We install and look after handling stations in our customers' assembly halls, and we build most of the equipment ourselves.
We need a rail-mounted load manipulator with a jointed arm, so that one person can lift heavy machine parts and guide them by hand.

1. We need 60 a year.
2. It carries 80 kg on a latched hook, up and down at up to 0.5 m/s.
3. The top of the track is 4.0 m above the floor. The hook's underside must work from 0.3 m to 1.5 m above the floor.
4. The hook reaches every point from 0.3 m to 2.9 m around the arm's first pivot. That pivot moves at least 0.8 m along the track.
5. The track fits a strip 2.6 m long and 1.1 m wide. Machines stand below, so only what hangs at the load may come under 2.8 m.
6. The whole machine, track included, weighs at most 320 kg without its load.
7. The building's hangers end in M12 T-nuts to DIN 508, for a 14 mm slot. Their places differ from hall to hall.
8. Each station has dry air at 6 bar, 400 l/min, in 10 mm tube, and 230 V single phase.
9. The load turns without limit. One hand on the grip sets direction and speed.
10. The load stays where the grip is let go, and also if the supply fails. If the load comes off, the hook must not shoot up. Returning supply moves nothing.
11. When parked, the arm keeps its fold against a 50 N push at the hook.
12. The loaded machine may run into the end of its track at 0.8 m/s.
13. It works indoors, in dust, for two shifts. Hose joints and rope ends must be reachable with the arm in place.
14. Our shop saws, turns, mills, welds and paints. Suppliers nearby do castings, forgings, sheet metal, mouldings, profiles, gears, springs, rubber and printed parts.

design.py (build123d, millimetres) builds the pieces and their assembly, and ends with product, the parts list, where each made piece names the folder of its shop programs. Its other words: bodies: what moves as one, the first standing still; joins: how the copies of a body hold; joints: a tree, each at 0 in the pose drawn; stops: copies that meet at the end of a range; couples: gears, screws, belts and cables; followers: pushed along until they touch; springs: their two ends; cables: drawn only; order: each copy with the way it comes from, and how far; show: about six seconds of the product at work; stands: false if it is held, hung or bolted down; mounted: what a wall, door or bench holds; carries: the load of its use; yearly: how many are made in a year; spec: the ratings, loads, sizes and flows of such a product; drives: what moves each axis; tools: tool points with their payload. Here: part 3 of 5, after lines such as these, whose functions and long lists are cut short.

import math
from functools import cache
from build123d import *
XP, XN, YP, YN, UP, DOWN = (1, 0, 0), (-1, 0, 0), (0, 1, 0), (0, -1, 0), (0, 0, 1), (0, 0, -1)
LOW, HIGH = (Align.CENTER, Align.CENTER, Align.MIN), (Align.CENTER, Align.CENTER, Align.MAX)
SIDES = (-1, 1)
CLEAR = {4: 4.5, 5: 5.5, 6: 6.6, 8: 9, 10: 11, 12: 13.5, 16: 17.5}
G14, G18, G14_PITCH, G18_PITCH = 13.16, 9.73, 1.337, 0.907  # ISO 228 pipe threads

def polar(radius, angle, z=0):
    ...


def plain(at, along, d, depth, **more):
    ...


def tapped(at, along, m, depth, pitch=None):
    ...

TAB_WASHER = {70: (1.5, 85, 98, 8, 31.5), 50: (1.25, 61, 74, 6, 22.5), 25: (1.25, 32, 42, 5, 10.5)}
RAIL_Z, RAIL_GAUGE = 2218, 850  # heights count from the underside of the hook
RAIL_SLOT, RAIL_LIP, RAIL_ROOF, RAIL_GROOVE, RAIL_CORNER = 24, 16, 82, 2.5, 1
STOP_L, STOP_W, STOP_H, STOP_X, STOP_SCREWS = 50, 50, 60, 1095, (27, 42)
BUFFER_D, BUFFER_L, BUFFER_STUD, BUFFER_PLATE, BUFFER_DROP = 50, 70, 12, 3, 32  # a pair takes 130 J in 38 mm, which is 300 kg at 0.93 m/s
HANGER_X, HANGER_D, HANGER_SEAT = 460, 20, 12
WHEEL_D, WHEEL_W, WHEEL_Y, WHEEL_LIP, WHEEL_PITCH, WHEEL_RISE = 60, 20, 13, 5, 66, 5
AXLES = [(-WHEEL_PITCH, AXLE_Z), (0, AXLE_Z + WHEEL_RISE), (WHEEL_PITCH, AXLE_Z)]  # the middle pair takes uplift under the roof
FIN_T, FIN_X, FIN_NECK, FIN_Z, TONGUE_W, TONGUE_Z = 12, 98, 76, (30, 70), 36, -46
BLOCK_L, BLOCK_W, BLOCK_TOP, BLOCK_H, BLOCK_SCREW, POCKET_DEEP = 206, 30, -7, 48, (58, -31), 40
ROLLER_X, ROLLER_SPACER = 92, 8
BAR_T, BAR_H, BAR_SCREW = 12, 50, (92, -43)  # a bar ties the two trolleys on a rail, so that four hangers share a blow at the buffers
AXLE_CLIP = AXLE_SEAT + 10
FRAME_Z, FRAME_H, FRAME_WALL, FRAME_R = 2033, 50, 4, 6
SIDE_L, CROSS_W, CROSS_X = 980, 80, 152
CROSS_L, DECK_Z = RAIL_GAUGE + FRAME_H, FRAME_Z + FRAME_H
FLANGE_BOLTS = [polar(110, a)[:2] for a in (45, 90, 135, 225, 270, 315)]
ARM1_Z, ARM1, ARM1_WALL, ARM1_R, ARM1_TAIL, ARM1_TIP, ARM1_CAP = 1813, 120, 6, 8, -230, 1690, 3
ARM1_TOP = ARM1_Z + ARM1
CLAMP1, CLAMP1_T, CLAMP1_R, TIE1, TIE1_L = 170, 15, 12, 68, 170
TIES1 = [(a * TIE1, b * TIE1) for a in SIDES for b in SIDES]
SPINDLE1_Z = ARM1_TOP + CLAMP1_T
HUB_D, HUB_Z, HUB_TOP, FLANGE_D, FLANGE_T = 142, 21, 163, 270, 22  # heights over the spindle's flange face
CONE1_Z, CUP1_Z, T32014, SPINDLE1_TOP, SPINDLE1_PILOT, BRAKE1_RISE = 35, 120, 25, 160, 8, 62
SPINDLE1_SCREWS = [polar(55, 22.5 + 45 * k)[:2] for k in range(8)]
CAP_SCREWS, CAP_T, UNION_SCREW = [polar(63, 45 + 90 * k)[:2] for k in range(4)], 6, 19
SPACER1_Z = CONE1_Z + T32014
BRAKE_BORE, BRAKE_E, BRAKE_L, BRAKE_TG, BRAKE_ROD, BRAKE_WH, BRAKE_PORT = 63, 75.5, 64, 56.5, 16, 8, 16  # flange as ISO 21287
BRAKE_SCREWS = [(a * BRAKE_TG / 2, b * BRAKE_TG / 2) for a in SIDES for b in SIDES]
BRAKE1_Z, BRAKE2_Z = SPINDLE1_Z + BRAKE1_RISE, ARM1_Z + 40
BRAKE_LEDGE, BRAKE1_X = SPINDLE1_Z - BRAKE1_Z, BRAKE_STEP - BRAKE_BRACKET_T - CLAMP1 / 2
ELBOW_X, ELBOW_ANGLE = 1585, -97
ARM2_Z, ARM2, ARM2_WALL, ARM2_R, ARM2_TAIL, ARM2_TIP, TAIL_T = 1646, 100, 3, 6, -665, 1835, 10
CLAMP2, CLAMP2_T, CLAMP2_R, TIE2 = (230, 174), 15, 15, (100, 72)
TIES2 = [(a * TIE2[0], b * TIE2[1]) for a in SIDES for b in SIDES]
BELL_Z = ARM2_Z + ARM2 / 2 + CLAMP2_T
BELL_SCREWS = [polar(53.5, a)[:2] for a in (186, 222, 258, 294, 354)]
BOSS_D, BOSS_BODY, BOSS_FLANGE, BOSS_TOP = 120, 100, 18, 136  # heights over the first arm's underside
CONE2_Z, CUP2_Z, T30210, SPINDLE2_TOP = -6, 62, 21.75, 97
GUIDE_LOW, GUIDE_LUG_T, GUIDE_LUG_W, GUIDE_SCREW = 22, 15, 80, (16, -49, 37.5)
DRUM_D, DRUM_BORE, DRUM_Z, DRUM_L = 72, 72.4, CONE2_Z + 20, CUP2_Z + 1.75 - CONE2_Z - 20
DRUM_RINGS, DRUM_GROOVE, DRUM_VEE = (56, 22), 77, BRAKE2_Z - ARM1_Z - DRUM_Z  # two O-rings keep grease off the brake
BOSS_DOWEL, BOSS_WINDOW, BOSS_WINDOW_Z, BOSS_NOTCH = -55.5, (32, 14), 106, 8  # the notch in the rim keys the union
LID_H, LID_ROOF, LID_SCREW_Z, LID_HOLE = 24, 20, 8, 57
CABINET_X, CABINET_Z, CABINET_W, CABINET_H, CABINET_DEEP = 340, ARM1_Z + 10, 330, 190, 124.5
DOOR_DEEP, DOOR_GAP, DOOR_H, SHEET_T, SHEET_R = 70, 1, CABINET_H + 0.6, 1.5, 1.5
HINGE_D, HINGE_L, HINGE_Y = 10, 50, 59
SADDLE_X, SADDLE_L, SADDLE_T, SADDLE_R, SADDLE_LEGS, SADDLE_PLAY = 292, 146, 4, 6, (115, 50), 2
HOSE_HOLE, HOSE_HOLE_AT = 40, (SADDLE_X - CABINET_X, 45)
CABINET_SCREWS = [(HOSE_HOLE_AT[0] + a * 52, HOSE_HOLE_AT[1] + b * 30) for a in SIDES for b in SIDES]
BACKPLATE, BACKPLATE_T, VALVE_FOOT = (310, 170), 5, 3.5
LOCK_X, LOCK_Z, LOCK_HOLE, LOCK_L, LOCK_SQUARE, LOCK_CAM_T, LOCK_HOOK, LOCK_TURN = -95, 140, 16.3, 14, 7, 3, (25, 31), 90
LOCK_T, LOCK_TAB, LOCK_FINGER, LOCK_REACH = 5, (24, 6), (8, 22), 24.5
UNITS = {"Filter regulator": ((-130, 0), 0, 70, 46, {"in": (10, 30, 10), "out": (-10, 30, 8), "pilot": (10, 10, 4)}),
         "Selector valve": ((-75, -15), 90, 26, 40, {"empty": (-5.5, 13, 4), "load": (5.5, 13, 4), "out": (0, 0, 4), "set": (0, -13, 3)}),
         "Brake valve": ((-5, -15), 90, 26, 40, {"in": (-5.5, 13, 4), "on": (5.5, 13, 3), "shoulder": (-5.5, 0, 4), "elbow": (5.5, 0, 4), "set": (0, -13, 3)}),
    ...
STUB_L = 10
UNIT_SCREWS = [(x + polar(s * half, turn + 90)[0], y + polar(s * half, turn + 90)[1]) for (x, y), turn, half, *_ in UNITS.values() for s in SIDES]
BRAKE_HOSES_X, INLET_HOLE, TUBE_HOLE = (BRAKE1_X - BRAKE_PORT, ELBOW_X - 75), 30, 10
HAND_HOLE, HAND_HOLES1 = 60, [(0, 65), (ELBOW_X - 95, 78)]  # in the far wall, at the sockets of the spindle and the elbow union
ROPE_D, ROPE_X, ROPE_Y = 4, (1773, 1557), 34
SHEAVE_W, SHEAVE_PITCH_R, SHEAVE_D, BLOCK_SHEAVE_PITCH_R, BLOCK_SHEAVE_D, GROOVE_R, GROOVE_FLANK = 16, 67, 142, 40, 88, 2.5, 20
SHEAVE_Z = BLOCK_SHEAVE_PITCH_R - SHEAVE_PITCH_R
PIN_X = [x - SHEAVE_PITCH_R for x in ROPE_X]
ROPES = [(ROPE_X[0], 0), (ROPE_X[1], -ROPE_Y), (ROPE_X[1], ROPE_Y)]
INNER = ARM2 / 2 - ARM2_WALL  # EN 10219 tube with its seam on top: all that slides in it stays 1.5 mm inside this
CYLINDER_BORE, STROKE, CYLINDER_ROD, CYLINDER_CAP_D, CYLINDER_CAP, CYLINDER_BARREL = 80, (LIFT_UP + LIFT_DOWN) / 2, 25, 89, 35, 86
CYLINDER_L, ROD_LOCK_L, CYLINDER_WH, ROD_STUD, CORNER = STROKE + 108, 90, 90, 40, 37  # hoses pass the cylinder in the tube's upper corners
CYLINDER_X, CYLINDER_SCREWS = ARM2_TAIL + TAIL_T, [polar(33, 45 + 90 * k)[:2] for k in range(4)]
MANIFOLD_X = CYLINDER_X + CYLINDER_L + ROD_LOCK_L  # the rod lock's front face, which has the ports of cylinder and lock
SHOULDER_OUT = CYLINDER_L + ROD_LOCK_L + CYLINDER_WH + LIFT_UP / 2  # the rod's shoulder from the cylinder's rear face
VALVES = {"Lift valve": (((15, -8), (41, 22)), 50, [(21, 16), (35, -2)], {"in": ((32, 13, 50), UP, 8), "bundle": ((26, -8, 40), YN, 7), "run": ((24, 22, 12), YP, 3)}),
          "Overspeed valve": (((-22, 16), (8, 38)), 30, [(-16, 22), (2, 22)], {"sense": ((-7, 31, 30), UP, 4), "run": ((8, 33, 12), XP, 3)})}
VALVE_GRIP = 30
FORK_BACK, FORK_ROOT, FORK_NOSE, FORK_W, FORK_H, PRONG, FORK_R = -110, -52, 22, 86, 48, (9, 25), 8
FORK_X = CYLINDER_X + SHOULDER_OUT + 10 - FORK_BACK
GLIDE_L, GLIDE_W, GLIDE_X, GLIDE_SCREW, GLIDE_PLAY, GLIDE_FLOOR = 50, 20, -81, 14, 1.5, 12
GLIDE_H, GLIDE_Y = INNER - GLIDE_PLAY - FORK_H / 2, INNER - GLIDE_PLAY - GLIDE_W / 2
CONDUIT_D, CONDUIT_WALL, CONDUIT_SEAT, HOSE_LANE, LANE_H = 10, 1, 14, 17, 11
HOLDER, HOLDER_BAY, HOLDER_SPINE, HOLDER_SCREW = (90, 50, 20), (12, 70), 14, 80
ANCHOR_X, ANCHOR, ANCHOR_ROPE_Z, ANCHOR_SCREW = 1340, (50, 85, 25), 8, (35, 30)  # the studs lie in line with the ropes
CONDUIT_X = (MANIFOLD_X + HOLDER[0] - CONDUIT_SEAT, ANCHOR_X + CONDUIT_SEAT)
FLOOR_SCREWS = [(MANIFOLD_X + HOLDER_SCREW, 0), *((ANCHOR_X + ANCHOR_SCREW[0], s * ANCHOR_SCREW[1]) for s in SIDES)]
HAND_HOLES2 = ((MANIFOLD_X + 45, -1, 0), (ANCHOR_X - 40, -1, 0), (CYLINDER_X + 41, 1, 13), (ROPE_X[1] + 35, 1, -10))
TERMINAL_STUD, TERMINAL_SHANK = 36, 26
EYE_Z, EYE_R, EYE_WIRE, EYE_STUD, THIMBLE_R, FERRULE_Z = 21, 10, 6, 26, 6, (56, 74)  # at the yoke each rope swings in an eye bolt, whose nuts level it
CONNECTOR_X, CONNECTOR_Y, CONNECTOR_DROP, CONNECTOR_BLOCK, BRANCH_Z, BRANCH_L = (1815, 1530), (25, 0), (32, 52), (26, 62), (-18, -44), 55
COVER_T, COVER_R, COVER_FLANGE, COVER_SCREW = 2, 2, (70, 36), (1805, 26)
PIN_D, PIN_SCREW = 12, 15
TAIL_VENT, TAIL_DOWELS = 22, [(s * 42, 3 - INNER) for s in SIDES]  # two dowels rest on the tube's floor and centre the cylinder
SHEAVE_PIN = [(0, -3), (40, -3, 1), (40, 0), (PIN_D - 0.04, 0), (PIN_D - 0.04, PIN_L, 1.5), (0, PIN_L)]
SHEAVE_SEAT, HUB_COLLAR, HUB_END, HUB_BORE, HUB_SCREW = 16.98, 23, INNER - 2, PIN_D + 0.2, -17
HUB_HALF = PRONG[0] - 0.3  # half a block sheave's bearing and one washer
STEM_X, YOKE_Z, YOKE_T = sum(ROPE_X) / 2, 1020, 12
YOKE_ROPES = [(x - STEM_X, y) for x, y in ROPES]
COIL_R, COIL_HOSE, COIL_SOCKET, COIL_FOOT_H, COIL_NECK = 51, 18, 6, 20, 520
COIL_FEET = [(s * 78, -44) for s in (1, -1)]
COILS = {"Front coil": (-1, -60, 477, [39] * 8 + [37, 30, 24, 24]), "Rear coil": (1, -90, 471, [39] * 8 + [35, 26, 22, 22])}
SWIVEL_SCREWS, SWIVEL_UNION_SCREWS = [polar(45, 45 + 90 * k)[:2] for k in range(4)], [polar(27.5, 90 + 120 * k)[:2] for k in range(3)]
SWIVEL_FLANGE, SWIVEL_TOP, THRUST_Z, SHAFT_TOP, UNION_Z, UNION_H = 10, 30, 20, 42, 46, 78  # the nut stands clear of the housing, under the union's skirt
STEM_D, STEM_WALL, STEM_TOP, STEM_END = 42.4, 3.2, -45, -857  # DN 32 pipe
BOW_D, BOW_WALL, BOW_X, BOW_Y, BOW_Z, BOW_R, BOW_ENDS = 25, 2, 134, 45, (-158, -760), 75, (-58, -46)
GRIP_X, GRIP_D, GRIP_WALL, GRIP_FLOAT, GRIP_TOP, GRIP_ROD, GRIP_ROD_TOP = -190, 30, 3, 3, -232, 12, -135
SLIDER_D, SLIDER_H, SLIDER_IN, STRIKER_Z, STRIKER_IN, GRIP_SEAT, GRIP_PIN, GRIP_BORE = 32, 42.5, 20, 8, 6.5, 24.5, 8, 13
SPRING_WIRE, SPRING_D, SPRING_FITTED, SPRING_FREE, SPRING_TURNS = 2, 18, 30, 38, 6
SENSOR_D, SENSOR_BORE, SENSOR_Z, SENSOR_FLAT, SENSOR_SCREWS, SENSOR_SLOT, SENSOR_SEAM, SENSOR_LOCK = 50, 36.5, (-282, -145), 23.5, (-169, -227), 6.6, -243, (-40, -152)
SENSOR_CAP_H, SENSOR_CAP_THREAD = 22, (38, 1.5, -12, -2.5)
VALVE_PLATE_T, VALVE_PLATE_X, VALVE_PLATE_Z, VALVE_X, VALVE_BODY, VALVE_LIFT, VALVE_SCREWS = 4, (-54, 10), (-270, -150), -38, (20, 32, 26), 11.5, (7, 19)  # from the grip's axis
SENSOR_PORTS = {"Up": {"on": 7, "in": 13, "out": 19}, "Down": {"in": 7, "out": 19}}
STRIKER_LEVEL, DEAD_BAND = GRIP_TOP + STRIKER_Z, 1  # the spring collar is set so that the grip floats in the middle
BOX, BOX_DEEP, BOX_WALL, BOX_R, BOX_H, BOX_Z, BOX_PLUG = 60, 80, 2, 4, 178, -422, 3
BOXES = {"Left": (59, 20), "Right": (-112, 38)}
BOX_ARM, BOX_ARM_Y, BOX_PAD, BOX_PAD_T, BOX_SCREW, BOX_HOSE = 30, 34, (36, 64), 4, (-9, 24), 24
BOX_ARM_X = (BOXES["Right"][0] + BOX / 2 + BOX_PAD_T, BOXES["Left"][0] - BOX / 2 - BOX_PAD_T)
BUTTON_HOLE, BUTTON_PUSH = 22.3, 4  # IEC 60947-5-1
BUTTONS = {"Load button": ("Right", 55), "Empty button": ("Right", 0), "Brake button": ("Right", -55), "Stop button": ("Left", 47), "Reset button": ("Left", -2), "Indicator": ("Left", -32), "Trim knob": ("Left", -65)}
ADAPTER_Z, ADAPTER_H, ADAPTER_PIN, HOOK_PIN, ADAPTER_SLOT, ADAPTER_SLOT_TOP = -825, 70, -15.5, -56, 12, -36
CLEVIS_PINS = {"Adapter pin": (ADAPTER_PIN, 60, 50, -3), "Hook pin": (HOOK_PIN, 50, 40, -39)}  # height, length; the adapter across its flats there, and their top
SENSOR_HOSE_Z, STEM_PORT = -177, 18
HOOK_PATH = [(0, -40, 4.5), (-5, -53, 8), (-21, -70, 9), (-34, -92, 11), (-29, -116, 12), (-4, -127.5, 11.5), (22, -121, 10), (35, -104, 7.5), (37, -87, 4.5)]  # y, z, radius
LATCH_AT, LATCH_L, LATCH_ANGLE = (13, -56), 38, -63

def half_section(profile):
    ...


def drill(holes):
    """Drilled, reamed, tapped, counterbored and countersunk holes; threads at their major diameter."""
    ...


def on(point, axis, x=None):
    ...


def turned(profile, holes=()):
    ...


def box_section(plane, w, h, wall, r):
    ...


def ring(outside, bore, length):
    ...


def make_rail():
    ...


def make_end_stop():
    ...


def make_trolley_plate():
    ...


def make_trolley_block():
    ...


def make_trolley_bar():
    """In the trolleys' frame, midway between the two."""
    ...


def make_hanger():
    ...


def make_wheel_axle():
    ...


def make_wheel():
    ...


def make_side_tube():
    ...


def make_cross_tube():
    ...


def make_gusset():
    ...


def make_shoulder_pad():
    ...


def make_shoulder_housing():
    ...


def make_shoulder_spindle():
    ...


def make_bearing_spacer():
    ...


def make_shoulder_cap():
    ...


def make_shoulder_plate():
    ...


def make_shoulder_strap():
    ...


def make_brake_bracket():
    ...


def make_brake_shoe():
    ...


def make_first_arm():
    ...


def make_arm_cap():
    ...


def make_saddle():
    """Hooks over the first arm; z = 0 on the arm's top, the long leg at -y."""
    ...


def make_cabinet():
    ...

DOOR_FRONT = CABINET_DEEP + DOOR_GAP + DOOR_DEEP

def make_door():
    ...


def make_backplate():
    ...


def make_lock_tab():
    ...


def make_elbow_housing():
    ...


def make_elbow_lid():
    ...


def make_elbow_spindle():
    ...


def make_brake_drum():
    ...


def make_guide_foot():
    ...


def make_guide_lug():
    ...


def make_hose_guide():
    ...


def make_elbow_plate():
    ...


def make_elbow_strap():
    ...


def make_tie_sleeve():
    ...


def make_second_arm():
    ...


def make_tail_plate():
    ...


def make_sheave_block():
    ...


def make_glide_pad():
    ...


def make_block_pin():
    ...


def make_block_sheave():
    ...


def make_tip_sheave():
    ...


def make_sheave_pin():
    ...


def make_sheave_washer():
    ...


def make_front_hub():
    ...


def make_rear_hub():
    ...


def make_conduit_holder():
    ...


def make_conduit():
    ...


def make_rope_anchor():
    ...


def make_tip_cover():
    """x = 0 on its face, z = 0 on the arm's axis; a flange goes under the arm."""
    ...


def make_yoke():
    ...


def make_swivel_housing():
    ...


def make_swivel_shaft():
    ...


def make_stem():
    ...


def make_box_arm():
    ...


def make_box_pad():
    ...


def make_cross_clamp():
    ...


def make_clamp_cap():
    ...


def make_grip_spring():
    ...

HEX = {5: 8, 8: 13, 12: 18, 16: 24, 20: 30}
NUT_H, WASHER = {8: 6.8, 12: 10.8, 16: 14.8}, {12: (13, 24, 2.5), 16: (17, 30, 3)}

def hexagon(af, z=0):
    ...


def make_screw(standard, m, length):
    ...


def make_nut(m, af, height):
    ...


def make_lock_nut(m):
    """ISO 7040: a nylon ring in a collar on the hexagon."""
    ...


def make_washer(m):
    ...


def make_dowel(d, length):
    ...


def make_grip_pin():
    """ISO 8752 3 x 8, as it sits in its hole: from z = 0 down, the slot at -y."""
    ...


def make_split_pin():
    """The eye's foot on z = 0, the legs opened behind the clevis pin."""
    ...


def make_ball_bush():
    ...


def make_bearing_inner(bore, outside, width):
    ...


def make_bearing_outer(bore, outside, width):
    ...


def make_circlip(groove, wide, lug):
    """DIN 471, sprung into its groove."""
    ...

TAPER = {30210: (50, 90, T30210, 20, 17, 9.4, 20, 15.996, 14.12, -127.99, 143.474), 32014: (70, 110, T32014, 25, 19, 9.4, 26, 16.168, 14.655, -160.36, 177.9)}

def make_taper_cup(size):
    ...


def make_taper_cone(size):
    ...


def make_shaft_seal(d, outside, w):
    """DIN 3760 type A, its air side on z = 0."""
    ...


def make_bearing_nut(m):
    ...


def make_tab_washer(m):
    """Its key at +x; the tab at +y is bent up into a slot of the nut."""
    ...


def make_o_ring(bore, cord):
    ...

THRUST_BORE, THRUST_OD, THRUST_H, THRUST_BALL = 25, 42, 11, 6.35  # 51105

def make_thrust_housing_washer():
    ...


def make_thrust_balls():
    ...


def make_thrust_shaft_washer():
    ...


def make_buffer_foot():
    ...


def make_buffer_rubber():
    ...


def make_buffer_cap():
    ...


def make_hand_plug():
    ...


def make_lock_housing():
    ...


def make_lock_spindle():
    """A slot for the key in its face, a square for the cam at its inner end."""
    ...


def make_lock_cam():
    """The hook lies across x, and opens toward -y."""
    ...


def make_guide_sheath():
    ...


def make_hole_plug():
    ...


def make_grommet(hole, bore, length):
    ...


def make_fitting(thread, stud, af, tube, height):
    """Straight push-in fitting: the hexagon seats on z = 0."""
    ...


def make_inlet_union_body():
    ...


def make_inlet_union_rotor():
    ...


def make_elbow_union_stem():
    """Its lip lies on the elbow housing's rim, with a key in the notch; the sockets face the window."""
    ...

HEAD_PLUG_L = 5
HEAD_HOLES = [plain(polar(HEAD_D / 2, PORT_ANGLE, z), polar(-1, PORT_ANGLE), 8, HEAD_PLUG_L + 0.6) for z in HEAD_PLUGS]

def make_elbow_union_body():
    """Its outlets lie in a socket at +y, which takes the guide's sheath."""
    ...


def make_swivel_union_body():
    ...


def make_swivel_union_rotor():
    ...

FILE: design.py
def make_brake_cylinder():
    """Its front face on z = 0, the rod toward +z, the port at -x."""
    with BuildPart() as body:
        with BuildSketch():
            RectangleRounded(BRAKE_E, BRAKE_E, 6.5)
            with Locations(*BRAKE_SCREWS):
                Circle(3.4, mode=Mode.SUBTRACT)
        extrude(amount=-BRAKE_L)
        Cylinder(BRAKE_ROD / 2 + 0.1, BRAKE_L - 16, align=HIGH, mode=Mode.SUBTRACT)
        with Locations(on((-BRAKE_E / 2, 0, -BRAKE_PORT), XP)):
            Cylinder(G18 / 2, 7.5, align=LOW, mode=Mode.SUBTRACT)
    return body.part


def make_brake_rod():
    return turned([(0, 16 - BRAKE_L), (BRAKE_ROD, 16 - BRAKE_L), (BRAKE_ROD, BRAKE_WH, 0.5), (10, BRAKE_WH), (10, BRAKE_WH - 16), (0, BRAKE_WH - 16)])


PISTON_L = CYLINDER_L - 2 * CYLINDER_CAP - STROKE


HOLDER_SCREWS, MANIFOLD_Z = [(s * HOSE_LANE, LANE_H - INNER) for s in SIDES], CYLINDER_L + ROD_LOCK_L
CYLINDER_HOLES = [*(tapped((x, y, 0), UP, 8, 18) for x, y in CYLINDER_SCREWS), plain((0, 0, 0), UP, 10, 14, tap=G14, tap_depth=12, pitch=G14_PITCH), plain((CORNER, CORNER, CYLINDER_CAP / 2 + 12), DOWN, 4, 8),
                  *(tapped((x, y, MANIFOLD_Z), DOWN, 4, 12) for _, _, screws, _ in VALVES.values() for x, y in screws), *(tapped((x, y, MANIFOLD_Z), DOWN, 5, 12) for x, y in HOLDER_SCREWS)]


def make_lift_cylinder():
    """Its rear face on z = 0, the rod lock toward +z; a stub on the rear cap takes the sense tube."""
    front = CYLINDER_L - CYLINDER_CAP
    with BuildPart() as body:
        revolve(half_section([(10, 0), (CYLINDER_CAP_D, 0, 1), (CYLINDER_CAP_D, CYLINDER_CAP, 1), (CYLINDER_BARREL, CYLINDER_CAP), (CYLINDER_BARREL, front), (CYLINDER_CAP_D, front, 1),
                              (CYLINDER_CAP_D, CYLINDER_L - 1), (CYLINDER_CAP_D - 2, CYLINDER_L), (CYLINDER_CAP_D, CYLINDER_L + 1), (CYLINDER_CAP_D, MANIFOLD_Z, 0.5),
                              (CYLINDER_ROD + 0.1, MANIFOLD_Z), (CYLINDER_ROD + 0.1, front), (CYLINDER_BORE, front), (CYLINDER_BORE, CYLINDER_CAP), (10, CYLINDER_CAP)]), Axis.Z)
        with BuildSketch(Plane.XY.offset(CYLINDER_CAP / 2)):
            SlotCenterPoint((CORNER - 4, CORNER - 4), (CORNER, CORNER), 10)
        extrude(amount=12)
        drill(CYLINDER_HOLES)
    return body.part


def make_flange_valve(name):
    """Its flange on z = 0, in its place round the rod."""
    ((x0, y0), (x1, y1)), length, screws, ports = VALVES[name]
    with BuildPart() as valve:
        with BuildSketch():
            with Locations(((x0 + x1) / 2, (y0 + y1) / 2)):
                RectangleRounded(x1 - x0, y1 - y0, 2)
        extrude(amount=length)
        drill([*(plain((x, y, length), DOWN, CLEAR[4], length + 1, counterbore=8, counterbore_depth=length - VALVE_GRIP) for x, y in screws), *(plain(at, -Vector(out), tube, 4) for at, out, tube in ports.values())])
    return valve.part


def make_flow_fuse():
    with BuildPart() as fuse:
        revolve(half_section([(8, -9), (G14, -9, 0.6), (G14, 0), (16, 0), (16, 40, 1), (8, 40)]), Axis.Z)
        extrude(hexagon(17, TAIL_T + 2), 10)
        Cylinder(4, 40, align=LOW, mode=Mode.SUBTRACT)
    return fuse.part


def make_lift_piston():
    """The rod's shoulder on z = 0."""
    face = -CYLINDER_WH - ROD_LOCK_L - CYLINDER_CAP - STROKE
    return turned([(0, face - PISTON_L), (CYLINDER_BORE - 0.1, face - PISTON_L, 1), (CYLINDER_BORE - 0.1, face, 1), (CYLINDER_ROD, face), (CYLINDER_ROD, 0), (20, 0), (20, ROD_STUD, 1), (0, ROD_STUD)])


def make_rope_terminal():
    """Swaged stud: the thread runs from z = 0 down, the rope leaves at the top."""
    return turned([(0, -TERMINAL_STUD), (8, -TERMINAL_STUD, 0.6), (8, 0), (7.5, 0), (7.5, TERMINAL_SHANK - 6), (5.5, TERMINAL_SHANK), (ROPE_D, TERMINAL_SHANK), (ROPE_D, 4), (0, 4)])


def make_eye_bolt():
    """The yoke's top on z = 0, the eye across x."""
    with BuildPart() as bolt:
        revolve(half_section([(0, -EYE_STUD), (8, -EYE_STUD, 0.8), (8, EYE_Z - EYE_R), (0, EYE_Z - EYE_R)]), Axis.Z)
        with Locations(on((0, 0, EYE_Z), XP)):
            Torus(EYE_R, EYE_WIRE / 2)
    return bolt.part


def make_rope_eye():
    """The rope's end round a thimble, and its pressed ferrule; it hangs in the eye bolt."""
    centre, outside = EYE_Z + EYE_R - EYE_WIRE / 2 - 0.5 + THIMBLE_R, THIMBLE_R + ROPE_D
    with BuildPart() as eye:
        with BuildSketch(Plane.XZ):
            for r, neck, mode in ((outside, ROPE_D, Mode.ADD), (THIMBLE_R, 0.5, Mode.SUBTRACT)):
                with Locations((0, centre)):
                    Circle(r, mode=mode)
                    Trapezoid(2 * r, FERRULE_Z[0] - centre, math.degrees(math.atan2(FERRULE_Z[0] - centre, r - neck)), align=(Align.CENTER, Align.MIN), mode=mode)
        extrude(amount=ROPE_D / 2 + 0.5, both=True)
        revolve(half_section([(0, FERRULE_Z[0]), (10, FERRULE_Z[0]), (10, FERRULE_Z[1], 2), (0, FERRULE_Z[1])]), Axis.Z)
    return eye.part


def make_front_connector():
    """Bulkhead block with two capped test ports, and an elbow at its side for the front coil; it seats on z = 0 and hangs down."""
    side, drop = CONNECTOR_BLOCK[0], CONNECTOR_DROP[0]
    with BuildPart() as block:
        with BuildSketch():
            RectangleRounded(side, side, 3)
        extrude(amount=-CONNECTOR_BLOCK[1])
        Cylinder(8, 11, align=LOW)
        with Locations(on((0, 0, BRANCH_Z[0]), YP)):
            Cylinder(7, CONNECTOR_Y[0], align=LOW)
        with Locations((0, CONNECTOR_Y[0], 0)):
            add(turned([(0, -8), (22, -8, -6), (22, -drop, 1), (COIL_HOSE, -drop), (COIL_HOSE, COIL_SOCKET - drop), (0, COIL_SOCKET - drop)]))
        drill([plain((0, 0, 11), DOWN, 10, 25), *(tapped((side / 2, 0, z), XN, 8, 6) for z in TEST_PORTS)])
    return block.part


TEST_PORTS = (-27, -50)


def make_test_port():
    return turned([(0, -5), (8, -5, 0.6), (8, 0), (19, 0, 2), (19, 14, -5), (0, 14)])


def make_rear_connector():
    """Bulkhead for the rear coil, with a capped side branch."""
    drop = CONNECTOR_DROP[1]
    with BuildPart() as tee:
        with Locations(on((0, 10, BRANCH_Z[1]), YP)):
            add(turned([(0, 0), (8, 0), (8, BRANCH_L - 24), (10, BRANCH_L - 24), (10, BRANCH_L - 10, -2), (0, BRANCH_L - 10)]))
        revolve(half_section([(10, 9), (16, 9, 0.8), (16, 0), (23, 0), (23, -drop, 1), (COIL_HOSE, -drop), (COIL_HOSE, COIL_SOCKET - drop), (0, COIL_SOCKET - drop), (0, -10), (10, -10)]), Axis.Z)
    return tee.part


def make_coil_foot():
    with BuildPart() as foot:
        revolve(half_section([(0, -10), (12, -10, 0.8), (12, 0), (24, 0), (24, COIL_FOOT_H, 1), (COIL_HOSE, COIL_FOOT_H), (COIL_HOSE, COIL_FOOT_H - COIL_SOCKET), (0, COIL_FOOT_H - COIL_SOCKET)]), Axis.Z)
        drill([plain((12, 0, COIL_FOOT_H / 2 - 2), XN, 7, 6)])
    return foot.part


def coil_ends(name):
    """Where a coil's two ends sit in their sockets, from the stem's axis on the yoke."""
    k = list(COILS).index(name)
    seat = ARM2_Z - ARM2 / 2 - YOKE_Z - (COVER_T if k == 0 else 0)
    return (CONNECTOR_X[k] - STEM_X, CONNECTOR_Y[k], seat - CONNECTOR_DROP[k] + COIL_SOCKET), (*COIL_FEET[k], COIL_FOOT_H - COIL_SOCKET)


def coil(name):
    hand, start, z, pitches = COILS[name]
    centre, (top, foot) = Vector(ROPE_X[list(COILS).index(name)] - STEM_X, 0, 0), map(Vector, coil_ends(name))
    last = math.degrees(math.atan2(foot.Y, foot.X - centre.X)) - hand * 40
    sweep_angle = 360 * len(pitches) + (hand * (last - start) + 180) % 360 - 180
    steps, points = round(sweep_angle / 45), []
    for k in range(steps + 1):
        turns = k / steps * sweep_angle / 360
        drop = sum(pitches[:int(turns)]) + turns % 1 * pitches[min(int(turns), len(pitches) - 1)]
        points.append(centre + polar(COIL_R, start + hand * 360 * turns, z - drop))
    neck, ankle = Vector(top.X, top.Y, COIL_NECK), foot + (0, 0, COIL_SOCKET + 2)
    with BuildPart() as hose:
        with BuildLine() as path:
            Line(top, neck)
            turns = Spline(*points)
            lead, tail = (points[0] - neck).length / 2, (points[-1] - ankle).length / 2
            Bezier(neck, neck - (0, 0, lead), points[0] - (turns % 0) * lead, points[0])
            Bezier(points[-1], points[-1] + (turns % 1) * tail, ankle + (0, 0, tail), ankle)
            Line(ankle, foot)
        with BuildSketch(Plane(top)):
            Circle(COIL_HOSE / 2)
        sweep(path=path.wire())
    return hose.part


def make_front_coil():
    return coil("Front coil")


def make_rear_coil():
    return coil("Rear coil")


def make_air_unit(name):
    """A valve or regulator on a foot with two screw holes, its push-in ports to the front."""
    _, _, half, face, ports = UNITS[name]
    w, h = {"Filter regulator": (40, 40), "Booster relay": (46, 46), "Tube terminal": (28, 56)}.get(name, (36, 36) if "regulator" in name else (22, 40))
    with BuildPart() as unit:
        with BuildSketch():
            SlotCenterToCenter(2 * half, 12, rotation=90)
            with Locations((0, -half), (0, half)):
                Circle(CLEAR[4] / 2, mode=Mode.SUBTRACT)
        extrude(amount=VALVE_FOOT)
        with BuildSketch():
            with Locations((0, 20 if name == "Filter regulator" else 0)):
                RectangleRounded(w, h, 3)
        extrude(amount=face)
        if name == "Filter regulator":
            add(on((0, 0, 25), YP) * turned([(0, -62), (36, -62, -12), (36, 1), (28, 1), (28, 62, 2), (0, 62)]))
        elif "regulator" in name:
            add(Pos(0, 6, face) * turned([(0, 0), (16, 0), (16, 14), (24, 14), (24, 34, 2), (0, 34)]))
        for x, y, tube in ports.values():
            with Locations((x, y, face)):
                Cylinder(tube / 2 + 2.5, STUB_L, align=LOW)
                Cylinder(tube / 2, STUB_L, align=LOW, mode=Mode.SUBTRACT)
    return unit.part


def make_hinge_half(pin):
    """Weld-on bullet hinge along z, the joint at z = 0."""
    end = HINGE_L / 2
    return turned([(0, -end), (HINGE_D, -end, -3.6), (HINGE_D, 0), (6, 0), (6, 18, 0.9), (0, 18)] if pin else [(6.2, 0), (HINGE_D, 0), (HINGE_D, end, -3.6), (0, end), (0, 19), (6.2, 19)])


def make_box_plug(hole=0):
    with BuildPart() as plug:
        with BuildSketch():
            RectangleRounded(BOX, BOX_DEEP, BOX_R)
        extrude(amount=BOX_PLUG)
        chamfer(plug.edges().group_by(Axis.Z)[-1], 1)
        extrude(box_section(Plane.XY, BOX - 2 * BOX_WALL + 0.08, BOX_DEEP - 2 * BOX_WALL + 0.08, 1.5, BOX_R - BOX_WALL + 0.04), -6)
        if hole:
            Cylinder(hole / 2, BOX_PLUG, align=LOW, mode=Mode.SUBTRACT)
    return plug.part


def make_box_vent():
    return turned([(0, -3), (16, -3, 0.5), (16, BOX_PLUG), (24, BOX_PLUG), (24, BOX_PLUG + 4, -3), (0, BOX_PLUG + 4)])


BUTTON_BACK, BUTTON_PORTS = -34, {"in": (0, -5), "out": (-4.5, 3), "on": (4.5, 3)}  # a twin inlet passes the supply on


def make_button_body(*ports):
    return turned([(0, BUTTON_BACK), (20, BUTTON_BACK, 1), (20, -12), (22, -12), (22, 0), (28, 0), (28, 6, 1), (14, 6), (14, -BUTTON_PUSH), (0, -BUTTON_PUSH)],
                  [plain((*BUTTON_PORTS[name], BUTTON_BACK), UP, 3, 6) for name in ports])


def make_button_head(d, under, height, round_):
    return turned([(0, 0), (13.8, 0), (13.8, under), (d, under), (d, under + height, -round_), (0, under + height)])


def make_sensor_valve(name):
    """Its plunger face on z = 0, the body above it, the screwed face at +y."""
    with BuildPart() as valve:
        with Locations((0, SENSOR_FLAT, 0)):
            Box(*VALVE_BODY, align=(Align.CENTER, Align.MAX, Align.MIN))
        Cylinder(3.05, 12, align=LOW, mode=Mode.SUBTRACT)
        drill([*(tapped((0, SENSOR_FLAT, z), YN, 4, 8) for z in VALVE_SCREWS), *(plain((0, SENSOR_FLAT - VALVE_BODY[1], z), YP, 3, 3) for z in SENSOR_PORTS[name].values())])
    return valve.part


def make_sensor_plunger():
    return turned([(0, 3 + DEAD_BAND - VALVE_LIFT), (6, 3 + DEAD_BAND - VALVE_LIFT, 0.5), (6, 8), (0, 8)])


def make_shaft_collar():
    return turned([(GRIP_ROD, 0), (22, 0), (22, 12), (GRIP_ROD, 12)], [tapped((11, 0, 6), XN, 4, 6)])


def make_hook():
    """Eye hook: the pin that it hangs on lies along x through the origin."""
    with BuildPart() as hook:
        with BuildLine(Plane.YZ):
            spine = Spline(*[(y, z) for y, z, _ in HOOK_PATH])
        for y, z, r in HOOK_PATH:
            with BuildSketch(Plane((0, y, z), XP, spine.tangent_at(Vector(0, y, z)))):
                Circle(r)
        loft()
        with BuildSketch(Plane((0, 0, -14), YP, XP)):
            SlotCenterToCenter(20, 40, rotation=90)
            SlotCenterToCenter(20, 20, rotation=90, mode=Mode.SUBTRACT)
        eye = extrude(amount=5, both=True, mode=Mode.PRIVATE)
        add(eye.fillet(4.5, eye.edges().group_by(Axis.X)[0] + eye.edges().group_by(Axis.X)[-1]))
        with BuildSketch(Plane.YZ):
            SlotCenterPoint((LATCH_AT[0] - 8, LATCH_AT[1] + 1), LATCH_AT, 10)
            with Locations(LATCH_AT):
                Circle(2.05, mode=Mode.SUBTRACT)
        extrude(amount=3, both=True)
    return hook.part


def make_hook_latch():
    """Lies along x from its pin, which is z."""
    with BuildPart() as latch:
        with BuildSketch():
            Circle(5)
            Polygon((0, -5), (LATCH_L, -2), (LATCH_L, 1.5), (0, 5), align=None)
        extrude(amount=5, both=True)
        Box(28, 20, 6.4, mode=Mode.SUBTRACT)
        Cylinder(2, 10)
    return latch.part


# ---- Frames
ORIGIN = Location()
ARM2_AT = Location((ELBOW_X, 0, ARM2_Z), ELBOW_ANGLE)
BELL_AT = ARM2_AT * Pos(0, 0, BELL_Z - ARM2_Z)
BOSS_AT = Pos(ELBOW_X, 0, ARM1_Z)
HUB_AT = Pos(0, 0, SPINDLE1_Z)
CABINET_AT = on((CABINET_X, -ARM1 / 2 - SADDLE_T, CABINET_Z), YN, XP)
PLATE_AT = CABINET_AT * Pos(0, 0, SHEET_T + BACKPLATE_T)
HINGE_AT = CABINET_AT * Pos(CABINET_W / 2 + HINGE_D / 2, 0, CABINET_DEEP + DOOR_GAP / 2)
LOCK_AT = CABINET_AT * on((LOCK_X, -DOOR_H / 2, LOCK_Z), YN, DOWN)
CYLINDER_AT = ARM2_AT * on((CYLINDER_X, 0, 0), XP, YP)
MANIFOLD_AT = ARM2_AT * on((MANIFOLD_X, 0, 0), XP, YP)
FORK_AT = ARM2_AT * Pos(FORK_X, 0, 0)
ANCHOR_AT = ARM2_AT * Pos(ANCHOR_X, 0, -INNER)
YOKE_AT = ARM2_AT * Pos(STEM_X, 0, YOKE_Z - ARM2_Z)
GRIP_AT = YOKE_AT * Pos(GRIP_X, BOW_Y, 0)
HOOK_AT = YOKE_AT * Pos(0, 0, ADAPTER_Z + HOOK_PIN)
CLEVIS_AT = {name: YOKE_AT * on((flats / 2, 0, ADAPTER_Z + z), XP, YP) for name, (z, _, flats, _) in CLEVIS_PINS.items()}
LATCH_PLACE = HOOK_AT * on((0, *LATCH_AT), XP, YP) * Rot(0, 0, LATCH_ANGLE)
TROLLEYS = [Pos(a * HANGER_X, b * RAIL_GAUGE / 2, RAIL_Z) for b in SIDES for a in SIDES]
WHEELS = [t * on((x, s * WHEEL_Y, z), (0, s, 0)) for t in TROLLEYS for x, z in AXLES for s in SIDES]
ROLLERS = [t * Pos(s * ROLLER_X, 0, BLOCK_TOP + ROLLER_SPACER) for t in TROLLEYS for s in SIDES]
STOPS = [Location((a * STOP_X, b * RAIL_GAUGE / 2, RAIL_Z + RAIL_ROOF), 90 - 90 * a) for b in SIDES for a in SIDES]
BUFFERS = [p * on((0, 0, -BUFFER_DROP), XN) for p in STOPS]
BRAKES = [on((BRAKE1_X, 0, BRAKE1_Z), XP, YN), on((ELBOW_X, ARM1 / 2, BRAKE2_Z), YN, XP)]
BRAKE_PORTS = [b * on((-BRAKE_E / 2, 0, -BRAKE_PORT), XN) for b in BRAKES]
BLOCK_SHEAVES = [FORK_AT * on((0, y, 0), YP) for _, y in ROPES]
TIP_SHEAVES = [ARM2_AT * on((x - SHEAVE_PITCH_R, y, SHEAVE_Z), YP) for x, y in ROPES]
CLIP_SIDES = [-1 if y < 0 else 1 for _, y in ROPES]
PINS = [ARM2_AT * on((x, -ARM2 / 2, SHEAVE_Z), YP, XP) for x in PIN_X]
HUBS = [ARM2_AT * on((x, 0, SHEAVE_Z), YP, XP) for x in PIN_X]
ANCHOR_TERMINALS = [ANCHOR_AT * on((19 - TERMINAL_STUD, y, ANCHOR_ROPE_Z), XN) for _, y in ROPES]
ROPE_EYES = [YOKE_AT * Pos(x, y, 0) for x, y in YOKE_ROPES]
HAND_PLUGS = [*(on((x, ARM1 / 2, ARM1_Z + z), YP) for x, z in HAND_HOLES1), *(ARM2_AT * on((x, s * ARM2 / 2, z), (0, s, 0)) for x, s, z in HAND_HOLES2)]
HEAD_AT = ARM2_AT * Pos(0, 0, ARM1_Z - ARM2_Z)
FRONT_CONNECTOR = ARM2_AT * Pos(CONNECTOR_X[0], 0, -ARM2 / 2 - COVER_T)
COIL_FOOT_AT = [YOKE_AT * Location((x, y, 0), 90 + math.copysign(90, x)) for x, y in COIL_FEET]
GLIDES = [FORK_AT * on((GLIDE_X, b * GLIDE_Y, c * FORK_H / 2), (0, 0, c), XP) for b in SIDES for c in SIDES]
UNIT_AT = {name: PLATE_AT * Location((x, y, 0), turn) for name, ((x, y), turn, *_) in UNITS.items()}
BOX_AT = {name: YOKE_AT * Pos(x, y, BOX_Z) for name, (x, y) in BOXES.items()}
BUTTON_AT = {name: BOX_AT[box] * on((0, BOX_DEEP / 2, z), YP, XP) for name, (box, z) in BUTTONS.items()}
CLAMPS = [YOKE_AT * Pos(0, 0, z) for z in BOW_Z]
SENSOR_VALVES = [GRIP_AT * Pos(VALVE_X, 0, STRIKER_LEVEL) * Rot(0, 90 - 90 * s, 0) * Pos(0, 0, VALVE_LIFT) for s in (1, -1)]
SPRING_Z = (GRIP_TOP - SLIDER_IN - SPRING_FITTED, GRIP_TOP + SLIDER_H + WASHER[12][2])
VALVE_PLATE_AT = GRIP_AT * on((0, SENSOR_FLAT + VALVE_PLATE_T, 0), YN, XP)
FLIP = Rot(180, 0, 0)

if __name__ == "__main__":
    cap, button, sunk_screw = (lambda m, length, kind=kind: make_screw(kind, m, length) for kind in ("ISO4762", "ISO7380", "ISO10642"))
    rail, end_stop, trolley_plate, trolley_block, wheel_axle, wheel = make_rail(), make_end_stop(), make_trolley_plate(), make_trolley_block(), make_wheel_axle(), make_wheel()
    buffer_foot, buffer_rubber, buffer_cap, lock_nut = make_buffer_foot(), make_buffer_rubber(), make_buffer_cap(), {m: make_lock_nut(m) for m in WASHER}
    inner, outer = ({name: make(*size) for name, size in {608: (8, 22, 7), 6201: (12, 32, 10), 6203: (17, 40, 12), 6005: (25, 47, 12)}.items()} for make in (make_bearing_inner, make_bearing_outer))
    cup, cone = ({size: make(size) for size in TAPER} for make in (make_taper_cup, make_taper_cone))
    terminal_nut, washer, hanger, hand_plug, trolley_bar = make_nut(8, HEX[8], NUT_H[8]), {m: make_washer(m) for m in WASHER}, make_hanger(), make_hand_plug(), make_trolley_bar()
    wheel_clip, pin_clip, roller_spacer = make_circlip(11.5, 1.8, 3.3), make_circlip(16.2, 2.3, 3.8), ring(12, 8.2, ROLLER_SPACER)
    side_tube, cross_tube, gusset, arm_cap, tie_sleeve = make_side_tube(), make_cross_tube(), make_gusset(), make_arm_cap(), make_tie_sleeve()
    brake_cylinder, brake_rod, brake_shoe, brake_fitting, drum_seal = make_brake_cylinder(), make_brake_rod(), make_brake_shoe(), make_fitting(G18, 6, 13, 4, 17), make_o_ring(71, 3)
    hinge_pin, hinge_socket, glide_pad, block_sheave, tip_sheave, sheave_pin = make_hinge_half(True), make_hinge_half(False), make_glide_pad(), make_block_sheave(), make_tip_sheave(), make_sheave_pin()
    sheave_washer, conduit, rope_terminal, test_port, coil_foot = make_sheave_washer(), make_conduit(), make_rope_terminal(), make_test_port(), make_coil_foot()
    eye_bolt, rope_eye, split_pin, ball_bush, tail_dowel = make_eye_bolt(), make_rope_eye(), make_split_pin(), make_ball_bush(), make_dowel(6, 20)
    box_pad, box_plug, cross_clamp, clamp_cap, grip_spring, grip_pin = make_box_pad(), make_box_plug(), make_cross_clamp(), make_clamp_cap(), make_grip_spring(), make_grip_pin()
    button_body, twin_body = make_button_body("in", "out"), make_button_body(*BUTTON_PORTS)
    mushroom, button_nut, sensor_plunger = make_button_head(38, 10, 14, 11), make_nut(22, 26, 2.5), make_sensor_plunger()
    assembly = Compound(children=[
        *[Pos(0, s * RAIL_GAUGE / 2, RAIL_Z) * rail for s in SIDES],  # Rail
        *[p * end_stop for p in STOPS],  # End stop
        *[p * buffer_foot for p in BUFFERS],  # Buffer foot
        *[p * buffer_rubber for p in BUFFERS],  # Buffer rubber
        *[p * buffer_cap for p in BUFFERS],  # Buffer cap
        *[p * on((x, 0, -STOP_H), DOWN) * cap(8, 75) for p in STOPS for x in STOP_SCREWS],  # Stop screw
        *[t * on((0, FIN_T / 2, 0), YN, XP) * trolley_plate for t in TROLLEYS],  # Trolley plate
        *[t * trolley_block for t in TROLLEYS],  # Trolley block
        *[t * on((s * BLOCK_SCREW[0], BLOCK_W / 2, BLOCK_SCREW[1]), YP) * cap(8, 30) for t in TROLLEYS for s in SIDES],  # Trolley screw
        *[Pos(0, s * RAIL_GAUGE / 2, RAIL_Z) * trolley_bar for s in SIDES],  # Trolley bar
        *[t * on((s * BAR_SCREW[0], -BLOCK_W / 2 - BAR_T, BAR_SCREW[1]), YN) * cap(10, 30) for t in TROLLEYS for s in SIDES],  # Bar screw
        *[t * on((x, 0, z), YP) * wheel_axle for t in TROLLEYS for x, z in AXLES],  # Wheel axle
        *[p * wheel for p in WHEELS],  # Wheel
        *[p * Pos(0, 0, WHEEL_LIP) * inner[6201] for p in WHEELS],  # Wheel bearing inner
        *[p * Pos(0, 0, WHEEL_LIP) * outer[6201] for p in WHEELS],  # Wheel bearing outer
        *[p * Pos(0, 0, AXLE_CLIP - WHEEL_Y + 0.05) * wheel_clip for p in WHEELS],  # Wheel circlip
        *[p * inner[608] for p in ROLLERS],  # Guide roller inner
        *[p * outer[608] for p in ROLLERS],  # Guide roller outer
        *[p * Pos(0, 0, z) * roller_spacer for p in ROLLERS for z in (-ROLLER_SPACER, 7)],  # Roller spacer
        *[p * Pos(0, 0, 7 + ROLLER_SPACER) * cap(8, 40) for p in ROLLERS],  # Roller screw
        *[t * Pos(0, 0, BLOCK_TOP - BLOCK_H) * hanger for t in TROLLEYS],  # Hanger
        *[t * on((0, 0, FRAME_Z - RAIL_Z), DOWN) * washer[16] for t in TROLLEYS],  # Hanger washer
        *[t * on((0, 0, FRAME_Z - RAIL_Z - WASHER[16][2]), DOWN) * lock_nut[16] for t in TROLLEYS],  # Hanger lock nut
        *[Pos(0, s * RAIL_GAUGE / 2, FRAME_Z) * side_tube for s in SIDES],  # Side tube
        *[Pos(s * CROSS_X, 0, DECK_Z) * cross_tube for s in SIDES],  # Cross tube
        *[on((a * CROSS_X, b * CROSS_L / 2, FRAME_Z), (0, b, 0), (-b, 0, 0)) * gusset for b in SIDES for a in SIDES],  # Gusset
        Pos(0, 0, DECK_Z) * make_shoulder_pad(),  # Shoulder pad-1
        HUB_AT * make_shoulder_housing(),  # Shoulder housing-1
        *[on((x, y, DECK_Z - FLANGE_T), DOWN) * make_screw("ISO4017", 16, 45) for x, y in FLANGE_BOLTS],  # Flange bolt
        *[HUB_AT * on((0, 0, z), way) * cup[32014] for z, way in ((CONE1_Z + T32014, DOWN), (CUP1_Z, UP))],  # Shoulder bearing cup
        *[HUB_AT * on((0, 0, z), way) * cone[32014] for z, way in ((CONE1_Z + T32014, DOWN), (CUP1_Z, UP))],  # Shoulder bearing cone
        HUB_AT * Pos(0, 0, HUB_Z) * make_shaft_seal(90, 110, 12),  # Shoulder seal-1
        HUB_AT * make_shoulder_spindle(),  # Shoulder spindle-1
        HUB_AT * Pos(0, 0, SPACER1_Z) * make_bearing_spacer(),  # Bearing spacer-1
        HUB_AT * Pos(0, 0, CUP1_Z + T32014) * make_tab_washer(70),  # Shoulder tab washer-1
        HUB_AT * Pos(0, 0, CUP1_Z + T32014 + TAB_WASHER[70][0]) * make_bearing_nut(70),  # Shoulder nut-1
        HUB_AT * Pos(0, 0, HUB_TOP) * make_shoulder_cap(),  # Shoulder cap-1
        *[HUB_AT * Pos(x, y, HUB_TOP + CAP_T) * button(5, 16) for x, y in CAP_SCREWS],  # Cap screw
        HUB_AT * Pos(0, 0, HUB_TOP + CAP_T) * make_inlet_union_body(),  # Inlet union body-1
        HUB_AT * Pos(0, 0, HUB_TOP + CAP_T) * make_inlet_union_rotor(),  # Inlet union rotor-1
        *[HUB_AT * Pos(s * UNION_SCREW, 0, HUB_TOP + CAP_T + 4) * cap(4, 10) for s in SIDES],  # Inlet screw

        HUB_AT * on((0, 0, -SPINDLE1_PILOT), DOWN) * make_fitting(G14, 7, 17, 10, 24),  # Spindle fitting-1
        Pos(0, 0, ARM1_TOP) * make_shoulder_plate(),  # Shoulder plate-1
        *[on((x, y, ARM1_TOP), DOWN) * sunk_screw(12, 30) for x, y in SPINDLE1_SCREWS],  # Spindle screw
        Pos(0, 0, ARM1_Z - CLAMP1_T) * make_shoulder_strap(),  # Shoulder strap-1
        *[Pos(x, y, SPINDLE1_Z) * make_screw("ROD", 12, TIE1_L) for x, y in TIES1],  # Tie rod
        *[on((x, y, ARM1_Z - CLAMP1_T), DOWN) * washer[12] for x, y in TIES1],  # Tie washer
        *[on((x, y, ARM1_Z - CLAMP1_T - WASHER[12][2]), DOWN) * lock_nut[12] for x, y in TIES1],  # Tie nut
        on((BRAKE1_X, 0, BRAKE1_Z), XP, YP) * make_brake_bracket(),  # Brake bracket-1
        *[p * brake_cylinder for p in BRAKES],  # Brake cylinder
        *[p * brake_rod for p in BRAKES],  # Brake rod
        *[p * Pos(0, 0, BRAKE_WH) * brake_shoe for p in BRAKES],  # Brake shoe
        *[p * on((x, y, -BRAKE_L), DOWN) * cap(6, 70) for p in BRAKES for x, y in BRAKE_SCREWS],  # Brake screw
        *[p * brake_fitting for p in BRAKE_PORTS],  # Brake fitting
        Pos(0, 0, ARM1_Z) * make_first_arm(),  # First arm-1
        *[on((x, 0, ARM1_Z + ARM1 / 2), way, YP) * arm_cap for x, way in ((ARM1_TAIL, XP), (ARM1_TIP, XN))],  # Arm cap
        Pos(SADDLE_X, 0, ARM1_TOP) * make_saddle(),  # Saddle-1
        CABINET_AT * make_cabinet(),  # Cabinet-1
        CABINET_AT * Pos(0, 0, DOOR_FRONT) * FLIP * make_door(),  # Door-1
        CABINET_AT * Pos(0, 0, SHEET_T) * make_backplate(),  # Backplate-1
        *[PLATE_AT * Pos(x, y, 0) * cap(6, 20) for x, y in CABINET_SCREWS],  # Cabinet screw
        PLATE_AT * Pos(*HOSE_HOLE_AT, 0) * make_grommet(HOSE_HOLE, HOSE_HOLE - 5, 18),  # Grommet-1
        *[p * make_grommet(TUBE_HOLE, 7, 7) for p in (*(on((x, ARM1 / 2, BRAKE2_Z), YP) for x in BRAKE_HOSES_X), YOKE_AT * on((-STEM_D / 2, 0, SENSOR_HOSE_Z), XN))],  # Tube grommet
        CABINET_AT * Pos(LOCK_X, SHEET_T - CABINET_H / 2, LOCK_Z - LOCK_REACH) * make_lock_tab(),  # Lock tab-1
        LOCK_AT * make_lock_housing(),  # Lock housing-1
        LOCK_AT * on((0, 0, -SHEET_T), DOWN) * make_nut(16, 19, 2.5),  # Housing nut-1
        LOCK_AT * make_lock_spindle(),  # Lock spindle-1
        LOCK_AT * Pos(0, 0, -LOCK_L - 0.2) * make_lock_cam(),  # Lock cam-1
        LOCK_AT * on((0, 0, -LOCK_L - 0.2 - LOCK_CAM_T), DOWN) * button(5, 8),  # Cam screw-1
        *[HINGE_AT * on((0, s * HINGE_Y, 0), YP) * hinge_pin for s in SIDES],  # Hinge pin
        *[HINGE_AT * on((0, s * HINGE_Y, 0), YP) * hinge_socket for s in SIDES],  # Hinge socket
        UNIT_AT["Filter regulator"] * make_air_unit("Filter regulator"),  # Filter regulator-1
        UNIT_AT["Selector valve"] * make_air_unit("Selector valve"),  # Selector valve-1
        UNIT_AT["Brake valve"] * make_air_unit("Brake valve"),  # Brake valve-1
        UNIT_AT["Booster relay"] * make_air_unit("Booster relay"),  # Booster relay-1
        UNIT_AT["Tube terminal"] * make_air_unit("Tube terminal"),  # Tube terminal-1
        UNIT_AT["Empty regulator"] * make_air_unit("Empty regulator"),  # Empty regulator-1
        UNIT_AT["Load regulator"] * make_air_unit("Load regulator"),  # Load regulator-1
        *[PLATE_AT * Pos(x, y, VALVE_FOOT) * cap(4, 8) for x, y in UNIT_SCREWS],  # Unit screw
        BOSS_AT * make_elbow_housing(),  # Elbow housing-1
        BOSS_AT * Pos(BOSS_DOWEL, 0, -8) * make_dowel(5, 12),  # Housing dowel-1
        *[BOSS_AT * on((0, 0, z), way) * cup[30210] for z, way in ((CONE2_Z + T30210, DOWN), (CUP2_Z, UP))],  # Elbow bearing cup
        *[BOSS_AT * on((0, 0, z), way) * cone[30210] for z, way in ((CONE2_Z + T30210, DOWN), (CUP2_Z, UP))],  # Elbow bearing cone
        BOSS_AT * Pos(0, 0, -BOSS_FLANGE) * make_shaft_seal(70, 90, 10),  # Elbow seal-1
        BELL_AT * make_elbow_spindle(),  # Elbow spindle-1
        BOSS_AT * Pos(0, 0, DRUM_Z) * make_brake_drum(),  # Brake drum-1
        *[BOSS_AT * Pos(0, 0, z) * drum_seal for z in DRUM_RINGS],  # Drum seal
        HEAD_AT * Pos(0, 0, CUP2_Z + T30210) * make_tab_washer(50),  # Elbow tab washer-1
        HEAD_AT * Pos(0, 0, CUP2_Z + T30210 + TAB_WASHER[50][0]) * make_bearing_nut(50),  # Elbow nut-1
        BOSS_AT * Pos(0, 0, ARM1) * make_elbow_lid(),  # Elbow lid-1
        BOSS_AT * on((0, BOSS_BODY / 2 + 8, ARM1 + LID_SCREW_Z), YP) * make_screw("ISO4026", 5, 8),  # Lid screw-1
        BOSS_AT * make_elbow_union_stem(),  # Elbow union stem-1
        HEAD_AT * make_elbow_union_body(),  # Elbow union body-1
        *[HEAD_AT * on(h["at"], -Vector(h["along"])) * make_screw("ISO4026", 8, HEAD_PLUG_L) for h in HEAD_HOLES],  # Port plug
        BELL_AT * make_guide_foot(),  # Guide foot-1
        BELL_AT * Pos(0, 0, GUIDE_LOW) * make_hose_guide(),  # Hose guide-1
        BELL_AT * Pos(0, 0, GUIDE_LOW) * make_guide_sheath(),  # Guide sheath-1
        BELL_AT * Pos(0, 0, GUIDE_SCREW[2] - GUIDE_LUG_T / 2) * make_guide_lug(),  # Guide lug-1
        *[BELL_AT * on((s * GUIDE_SCREW[0], *GUIDE_SCREW[1:]), YN) * cap(8, 20) for s in SIDES],  # Guide screw
        *[p * hand_plug for p in HAND_PLUGS],  # Hand plug
        GRIP_AT * Pos(0, 0, SENSOR_Z[1] + SENSOR_CAP_H) * make_hole_plug(),  # Hole plug-1
        BELL_AT * Pos(0, 0, -CLAMP2_T) * make_elbow_plate(),  # Elbow plate-1
        *[BELL_AT * on((x, y, -CLAMP2_T), DOWN) * sunk_screw(10, 30) for x, y in BELL_SCREWS],  # Bell screw
        ARM2_AT * Pos(0, 0, -ARM2 / 2 - CLAMP2_T) * make_elbow_strap(),  # Elbow strap-1
        *[ARM2_AT * Pos(x, y, -ARM2 / 2) * tie_sleeve for x, y in TIES2],  # Tie sleeve
        *[BELL_AT * Pos(x, y, 0) * make_screw("ISO4017", 12, 150) for x, y in TIES2],  # Tie bolt
        *[ARM2_AT * on((x, y, -ARM2 / 2 - CLAMP2_T), DOWN) * washer[12] for x, y in TIES2],  # Tie washer
        *[ARM2_AT * on((x, y, -ARM2 / 2 - CLAMP2_T - WASHER[12][2]), DOWN) * lock_nut[12] for x, y in TIES2],  # Tie nut
        ARM2_AT * make_second_arm(),  # Second arm-1
        CYLINDER_AT * Pos(0, 0, -TAIL_T) * make_tail_plate(),  # Tail plate-1
        *[CYLINDER_AT * Pos(x, y, -TAIL_T) * tail_dowel for x, y in TAIL_DOWELS],  # Tail dowel
        *[CYLINDER_AT * on((x, y, -TAIL_T), DOWN) * sunk_screw(8, 25) for x, y in CYLINDER_SCREWS],  # Tail screw
        CYLINDER_AT * make_lift_cylinder(),  # Lift cylinder-1
        CYLINDER_AT * Pos(0, 0, SHOULDER_OUT) * make_lift_piston(),  # Lift piston-1
        CYLINDER_AT * FLIP * make_flow_fuse(),  # Flow fuse-1
        MANIFOLD_AT * make_flange_valve("Lift valve"),  # Lift valve-1
        MANIFOLD_AT * make_flange_valve("Overspeed valve"),  # Overspeed valve-1
        *[MANIFOLD_AT * Pos(x, y, VALVE_GRIP) * cap(4, 40) for _, _, screws, _ in VALVES.values() for x, y in screws],  # Manifold screw
        ARM2_AT * Pos(MANIFOLD_X, 0, -INNER) * make_conduit_holder(),  # Conduit holder-1
        *[MANIFOLD_AT * Pos(x, y, HOLDER_BAY[0]) * cap(5, 20) for x, y in HOLDER_SCREWS],  # Holder screw
        *[ARM2_AT * on((CONDUIT_X[0], s * HOSE_LANE, LANE_H - INNER), XP) * conduit for s in SIDES],  # Conduit
        *[ARM2_AT * on((x, y, -ARM2 / 2), DOWN) * button(8, 16) for x, y in FLOOR_SCREWS],  # Floor screw
        CYLINDER_AT * Pos(0, 0, SHOULDER_OUT) * make_nut(20, HEX[20], 10),  # Rod nut-1
        FORK_AT * make_sheave_block(),  # Sheave block-1
        *[p * glide_pad for p in GLIDES],  # Glide pad
        *[p * Pos(s * GLIDE_SCREW, 0, GLIDE_FLOOR) * cap(5, 20) for p in GLIDES for s in SIDES],  # Pad screw
        FORK_AT * on((0, 0, 0), YP) * make_block_pin(),  # Block pin-1
        *[FORK_AT * on((0, s * y, 0), (0, s, 0)) * sheave_washer for s in SIDES for y in (6, ROPE_Y - HUB_HALF)],  # Sheave washer
        *[FORK_AT * on((0, s * (ROPE_Y + 6.05), 0), (0, s, 0)) * pin_clip for s in SIDES],  # Pin circlip
        *[p * block_sheave for p in BLOCK_SHEAVES],  # Block sheave
        *[p * tip_sheave for p in TIP_SHEAVES],  # Tip sheave
        *[p * Pos(0, 0, -6) * inner[6203] for p in BLOCK_SHEAVES + TIP_SHEAVES],  # Sheave bearing inner
        *[p * Pos(0, 0, -6) * outer[6203] for p in BLOCK_SHEAVES + TIP_SHEAVES],  # Sheave bearing outer
        *[p * sheave_pin for p in PINS],  # Sheave pin
        *[p * on((PIN_SCREW, 0, -3), DOWN) * button(4, 8) for p in PINS],  # Keeper screw
        HUBS[0] * make_front_hub(),  # Front hub-1
        HUBS[1] * make_rear_hub(),  # Rear hub-1
        *[p * on((0, SHEAVE_PIN[3][0] / 2 + 6, HUB_SCREW), YP) * make_screw("ISO4026", 5, 6) for p in HUBS],  # Hub screw
        *[p * on((0, 0, s * 6.05), (0, 0, s)) * pin_clip for p, s in zip(TIP_SHEAVES, CLIP_SIDES)],  # Pin circlip
        ANCHOR_AT * make_rope_anchor(),  # Rope anchor-1
        *[p * rope_terminal for p in ANCHOR_TERMINALS],  # Rope terminal
        *[p * eye_bolt for p in ROPE_EYES],  # Eye bolt
        *[p * rope_eye for p in ROPE_EYES],  # Rope eye
        *[ANCHOR_AT * on((0, y, ANCHOR_ROPE_Z), XN, YP) * terminal_nut for _, y in ROPES],  # Terminal nut
        *[YOKE_AT * on((x, y, z), way) * terminal_nut for x, y in YOKE_ROPES for z, way in ((0, UP), (-YOKE_T, DOWN))],  # Terminal nut
        ARM2_AT * Pos(ARM2_TIP, 0, 0) * make_tip_cover(),  # Tip cover-1
        *[ARM2_AT * on((COVER_SCREW[0], s * COVER_SCREW[1], -ARM2 / 2 - COVER_T), DOWN) * button(4, 8) for s in SIDES],  # Cover screw
        FRONT_CONNECTOR * make_front_connector(),  # Front connector-1
        *[FRONT_CONNECTOR * on((13, 0, z), XP) * test_port for z in TEST_PORTS],  # Test port
        ARM2_AT * Pos(CONNECTOR_X[1], 0, -ARM2 / 2) * make_rear_connector(),  # Rear connector-1
        YOKE_AT * make_front_coil(),  # Front coil-1
        YOKE_AT * make_rear_coil(),  # Rear coil-1
        *[p * coil_foot for p in COIL_FOOT_AT],  # Coil foot
        YOKE_AT * make_yoke(),  # Yoke-1
        YOKE_AT * make_swivel_housing(),  # Swivel housing-1
        *[YOKE_AT * Pos(x, y, SWIVEL_FLANGE) * sunk_screw(8, 20) for x, y in SWIVEL_SCREWS],  # Swivel screw
        YOKE_AT * inner[6005],  # Swivel bearing inner-1
        YOKE_AT * outer[6005],  # Swivel bearing outer-1
        YOKE_AT * Pos(0, 0, THRUST_Z) * make_thrust_housing_washer(),  # Thrust housing washer-1
        YOKE_AT * Pos(0, 0, THRUST_Z) * make_thrust_balls(),  # Thrust balls-1
        YOKE_AT * Pos(0, 0, THRUST_Z) * make_thrust_shaft_washer(),  # Thrust shaft washer-1
        YOKE_AT * Pos(0, 0, THRUST_Z + THRUST_H) * make_tab_washer(25),  # Swivel tab washer-1
        YOKE_AT * Pos(0, 0, THRUST_Z + THRUST_H + TAB_WASHER[25][0]) * make_bearing_nut(25),  # Swivel nut-1
        YOKE_AT * Pos(0, 0, UNION_Z) * make_swivel_union_body(),  # Swivel union body-1
        YOKE_AT * Pos(0, 0, UNION_Z) * make_swivel_union_rotor(),  # Swivel union rotor-1
        *[YOKE_AT * Pos(x, y, UNION_Z + 6) * cap(4, 30) for x, y in SWIVEL_UNION_SCREWS],  # Union screw
        YOKE_AT * make_swivel_shaft(),  # Swivel shaft-1
        YOKE_AT * make_stem(),  # Stem-1
        YOKE_AT * Pos(0, 0, BOX_Z) * make_box_arm(),  # Box arm-1
        YOKE_AT * on((0, STEM_D / 2, BOX_Z), YP) * make_grommet(STEM_PORT, STEM_PORT - 3, 6),  # Stem grommet-1
        *[YOKE_AT * on((x, BOX_ARM_Y, BOX_Z), XP, YP) * box_pad for x in (BOX_ARM_X[0] - BOX_PAD_T, BOX_ARM_X[1])],  # Box pad
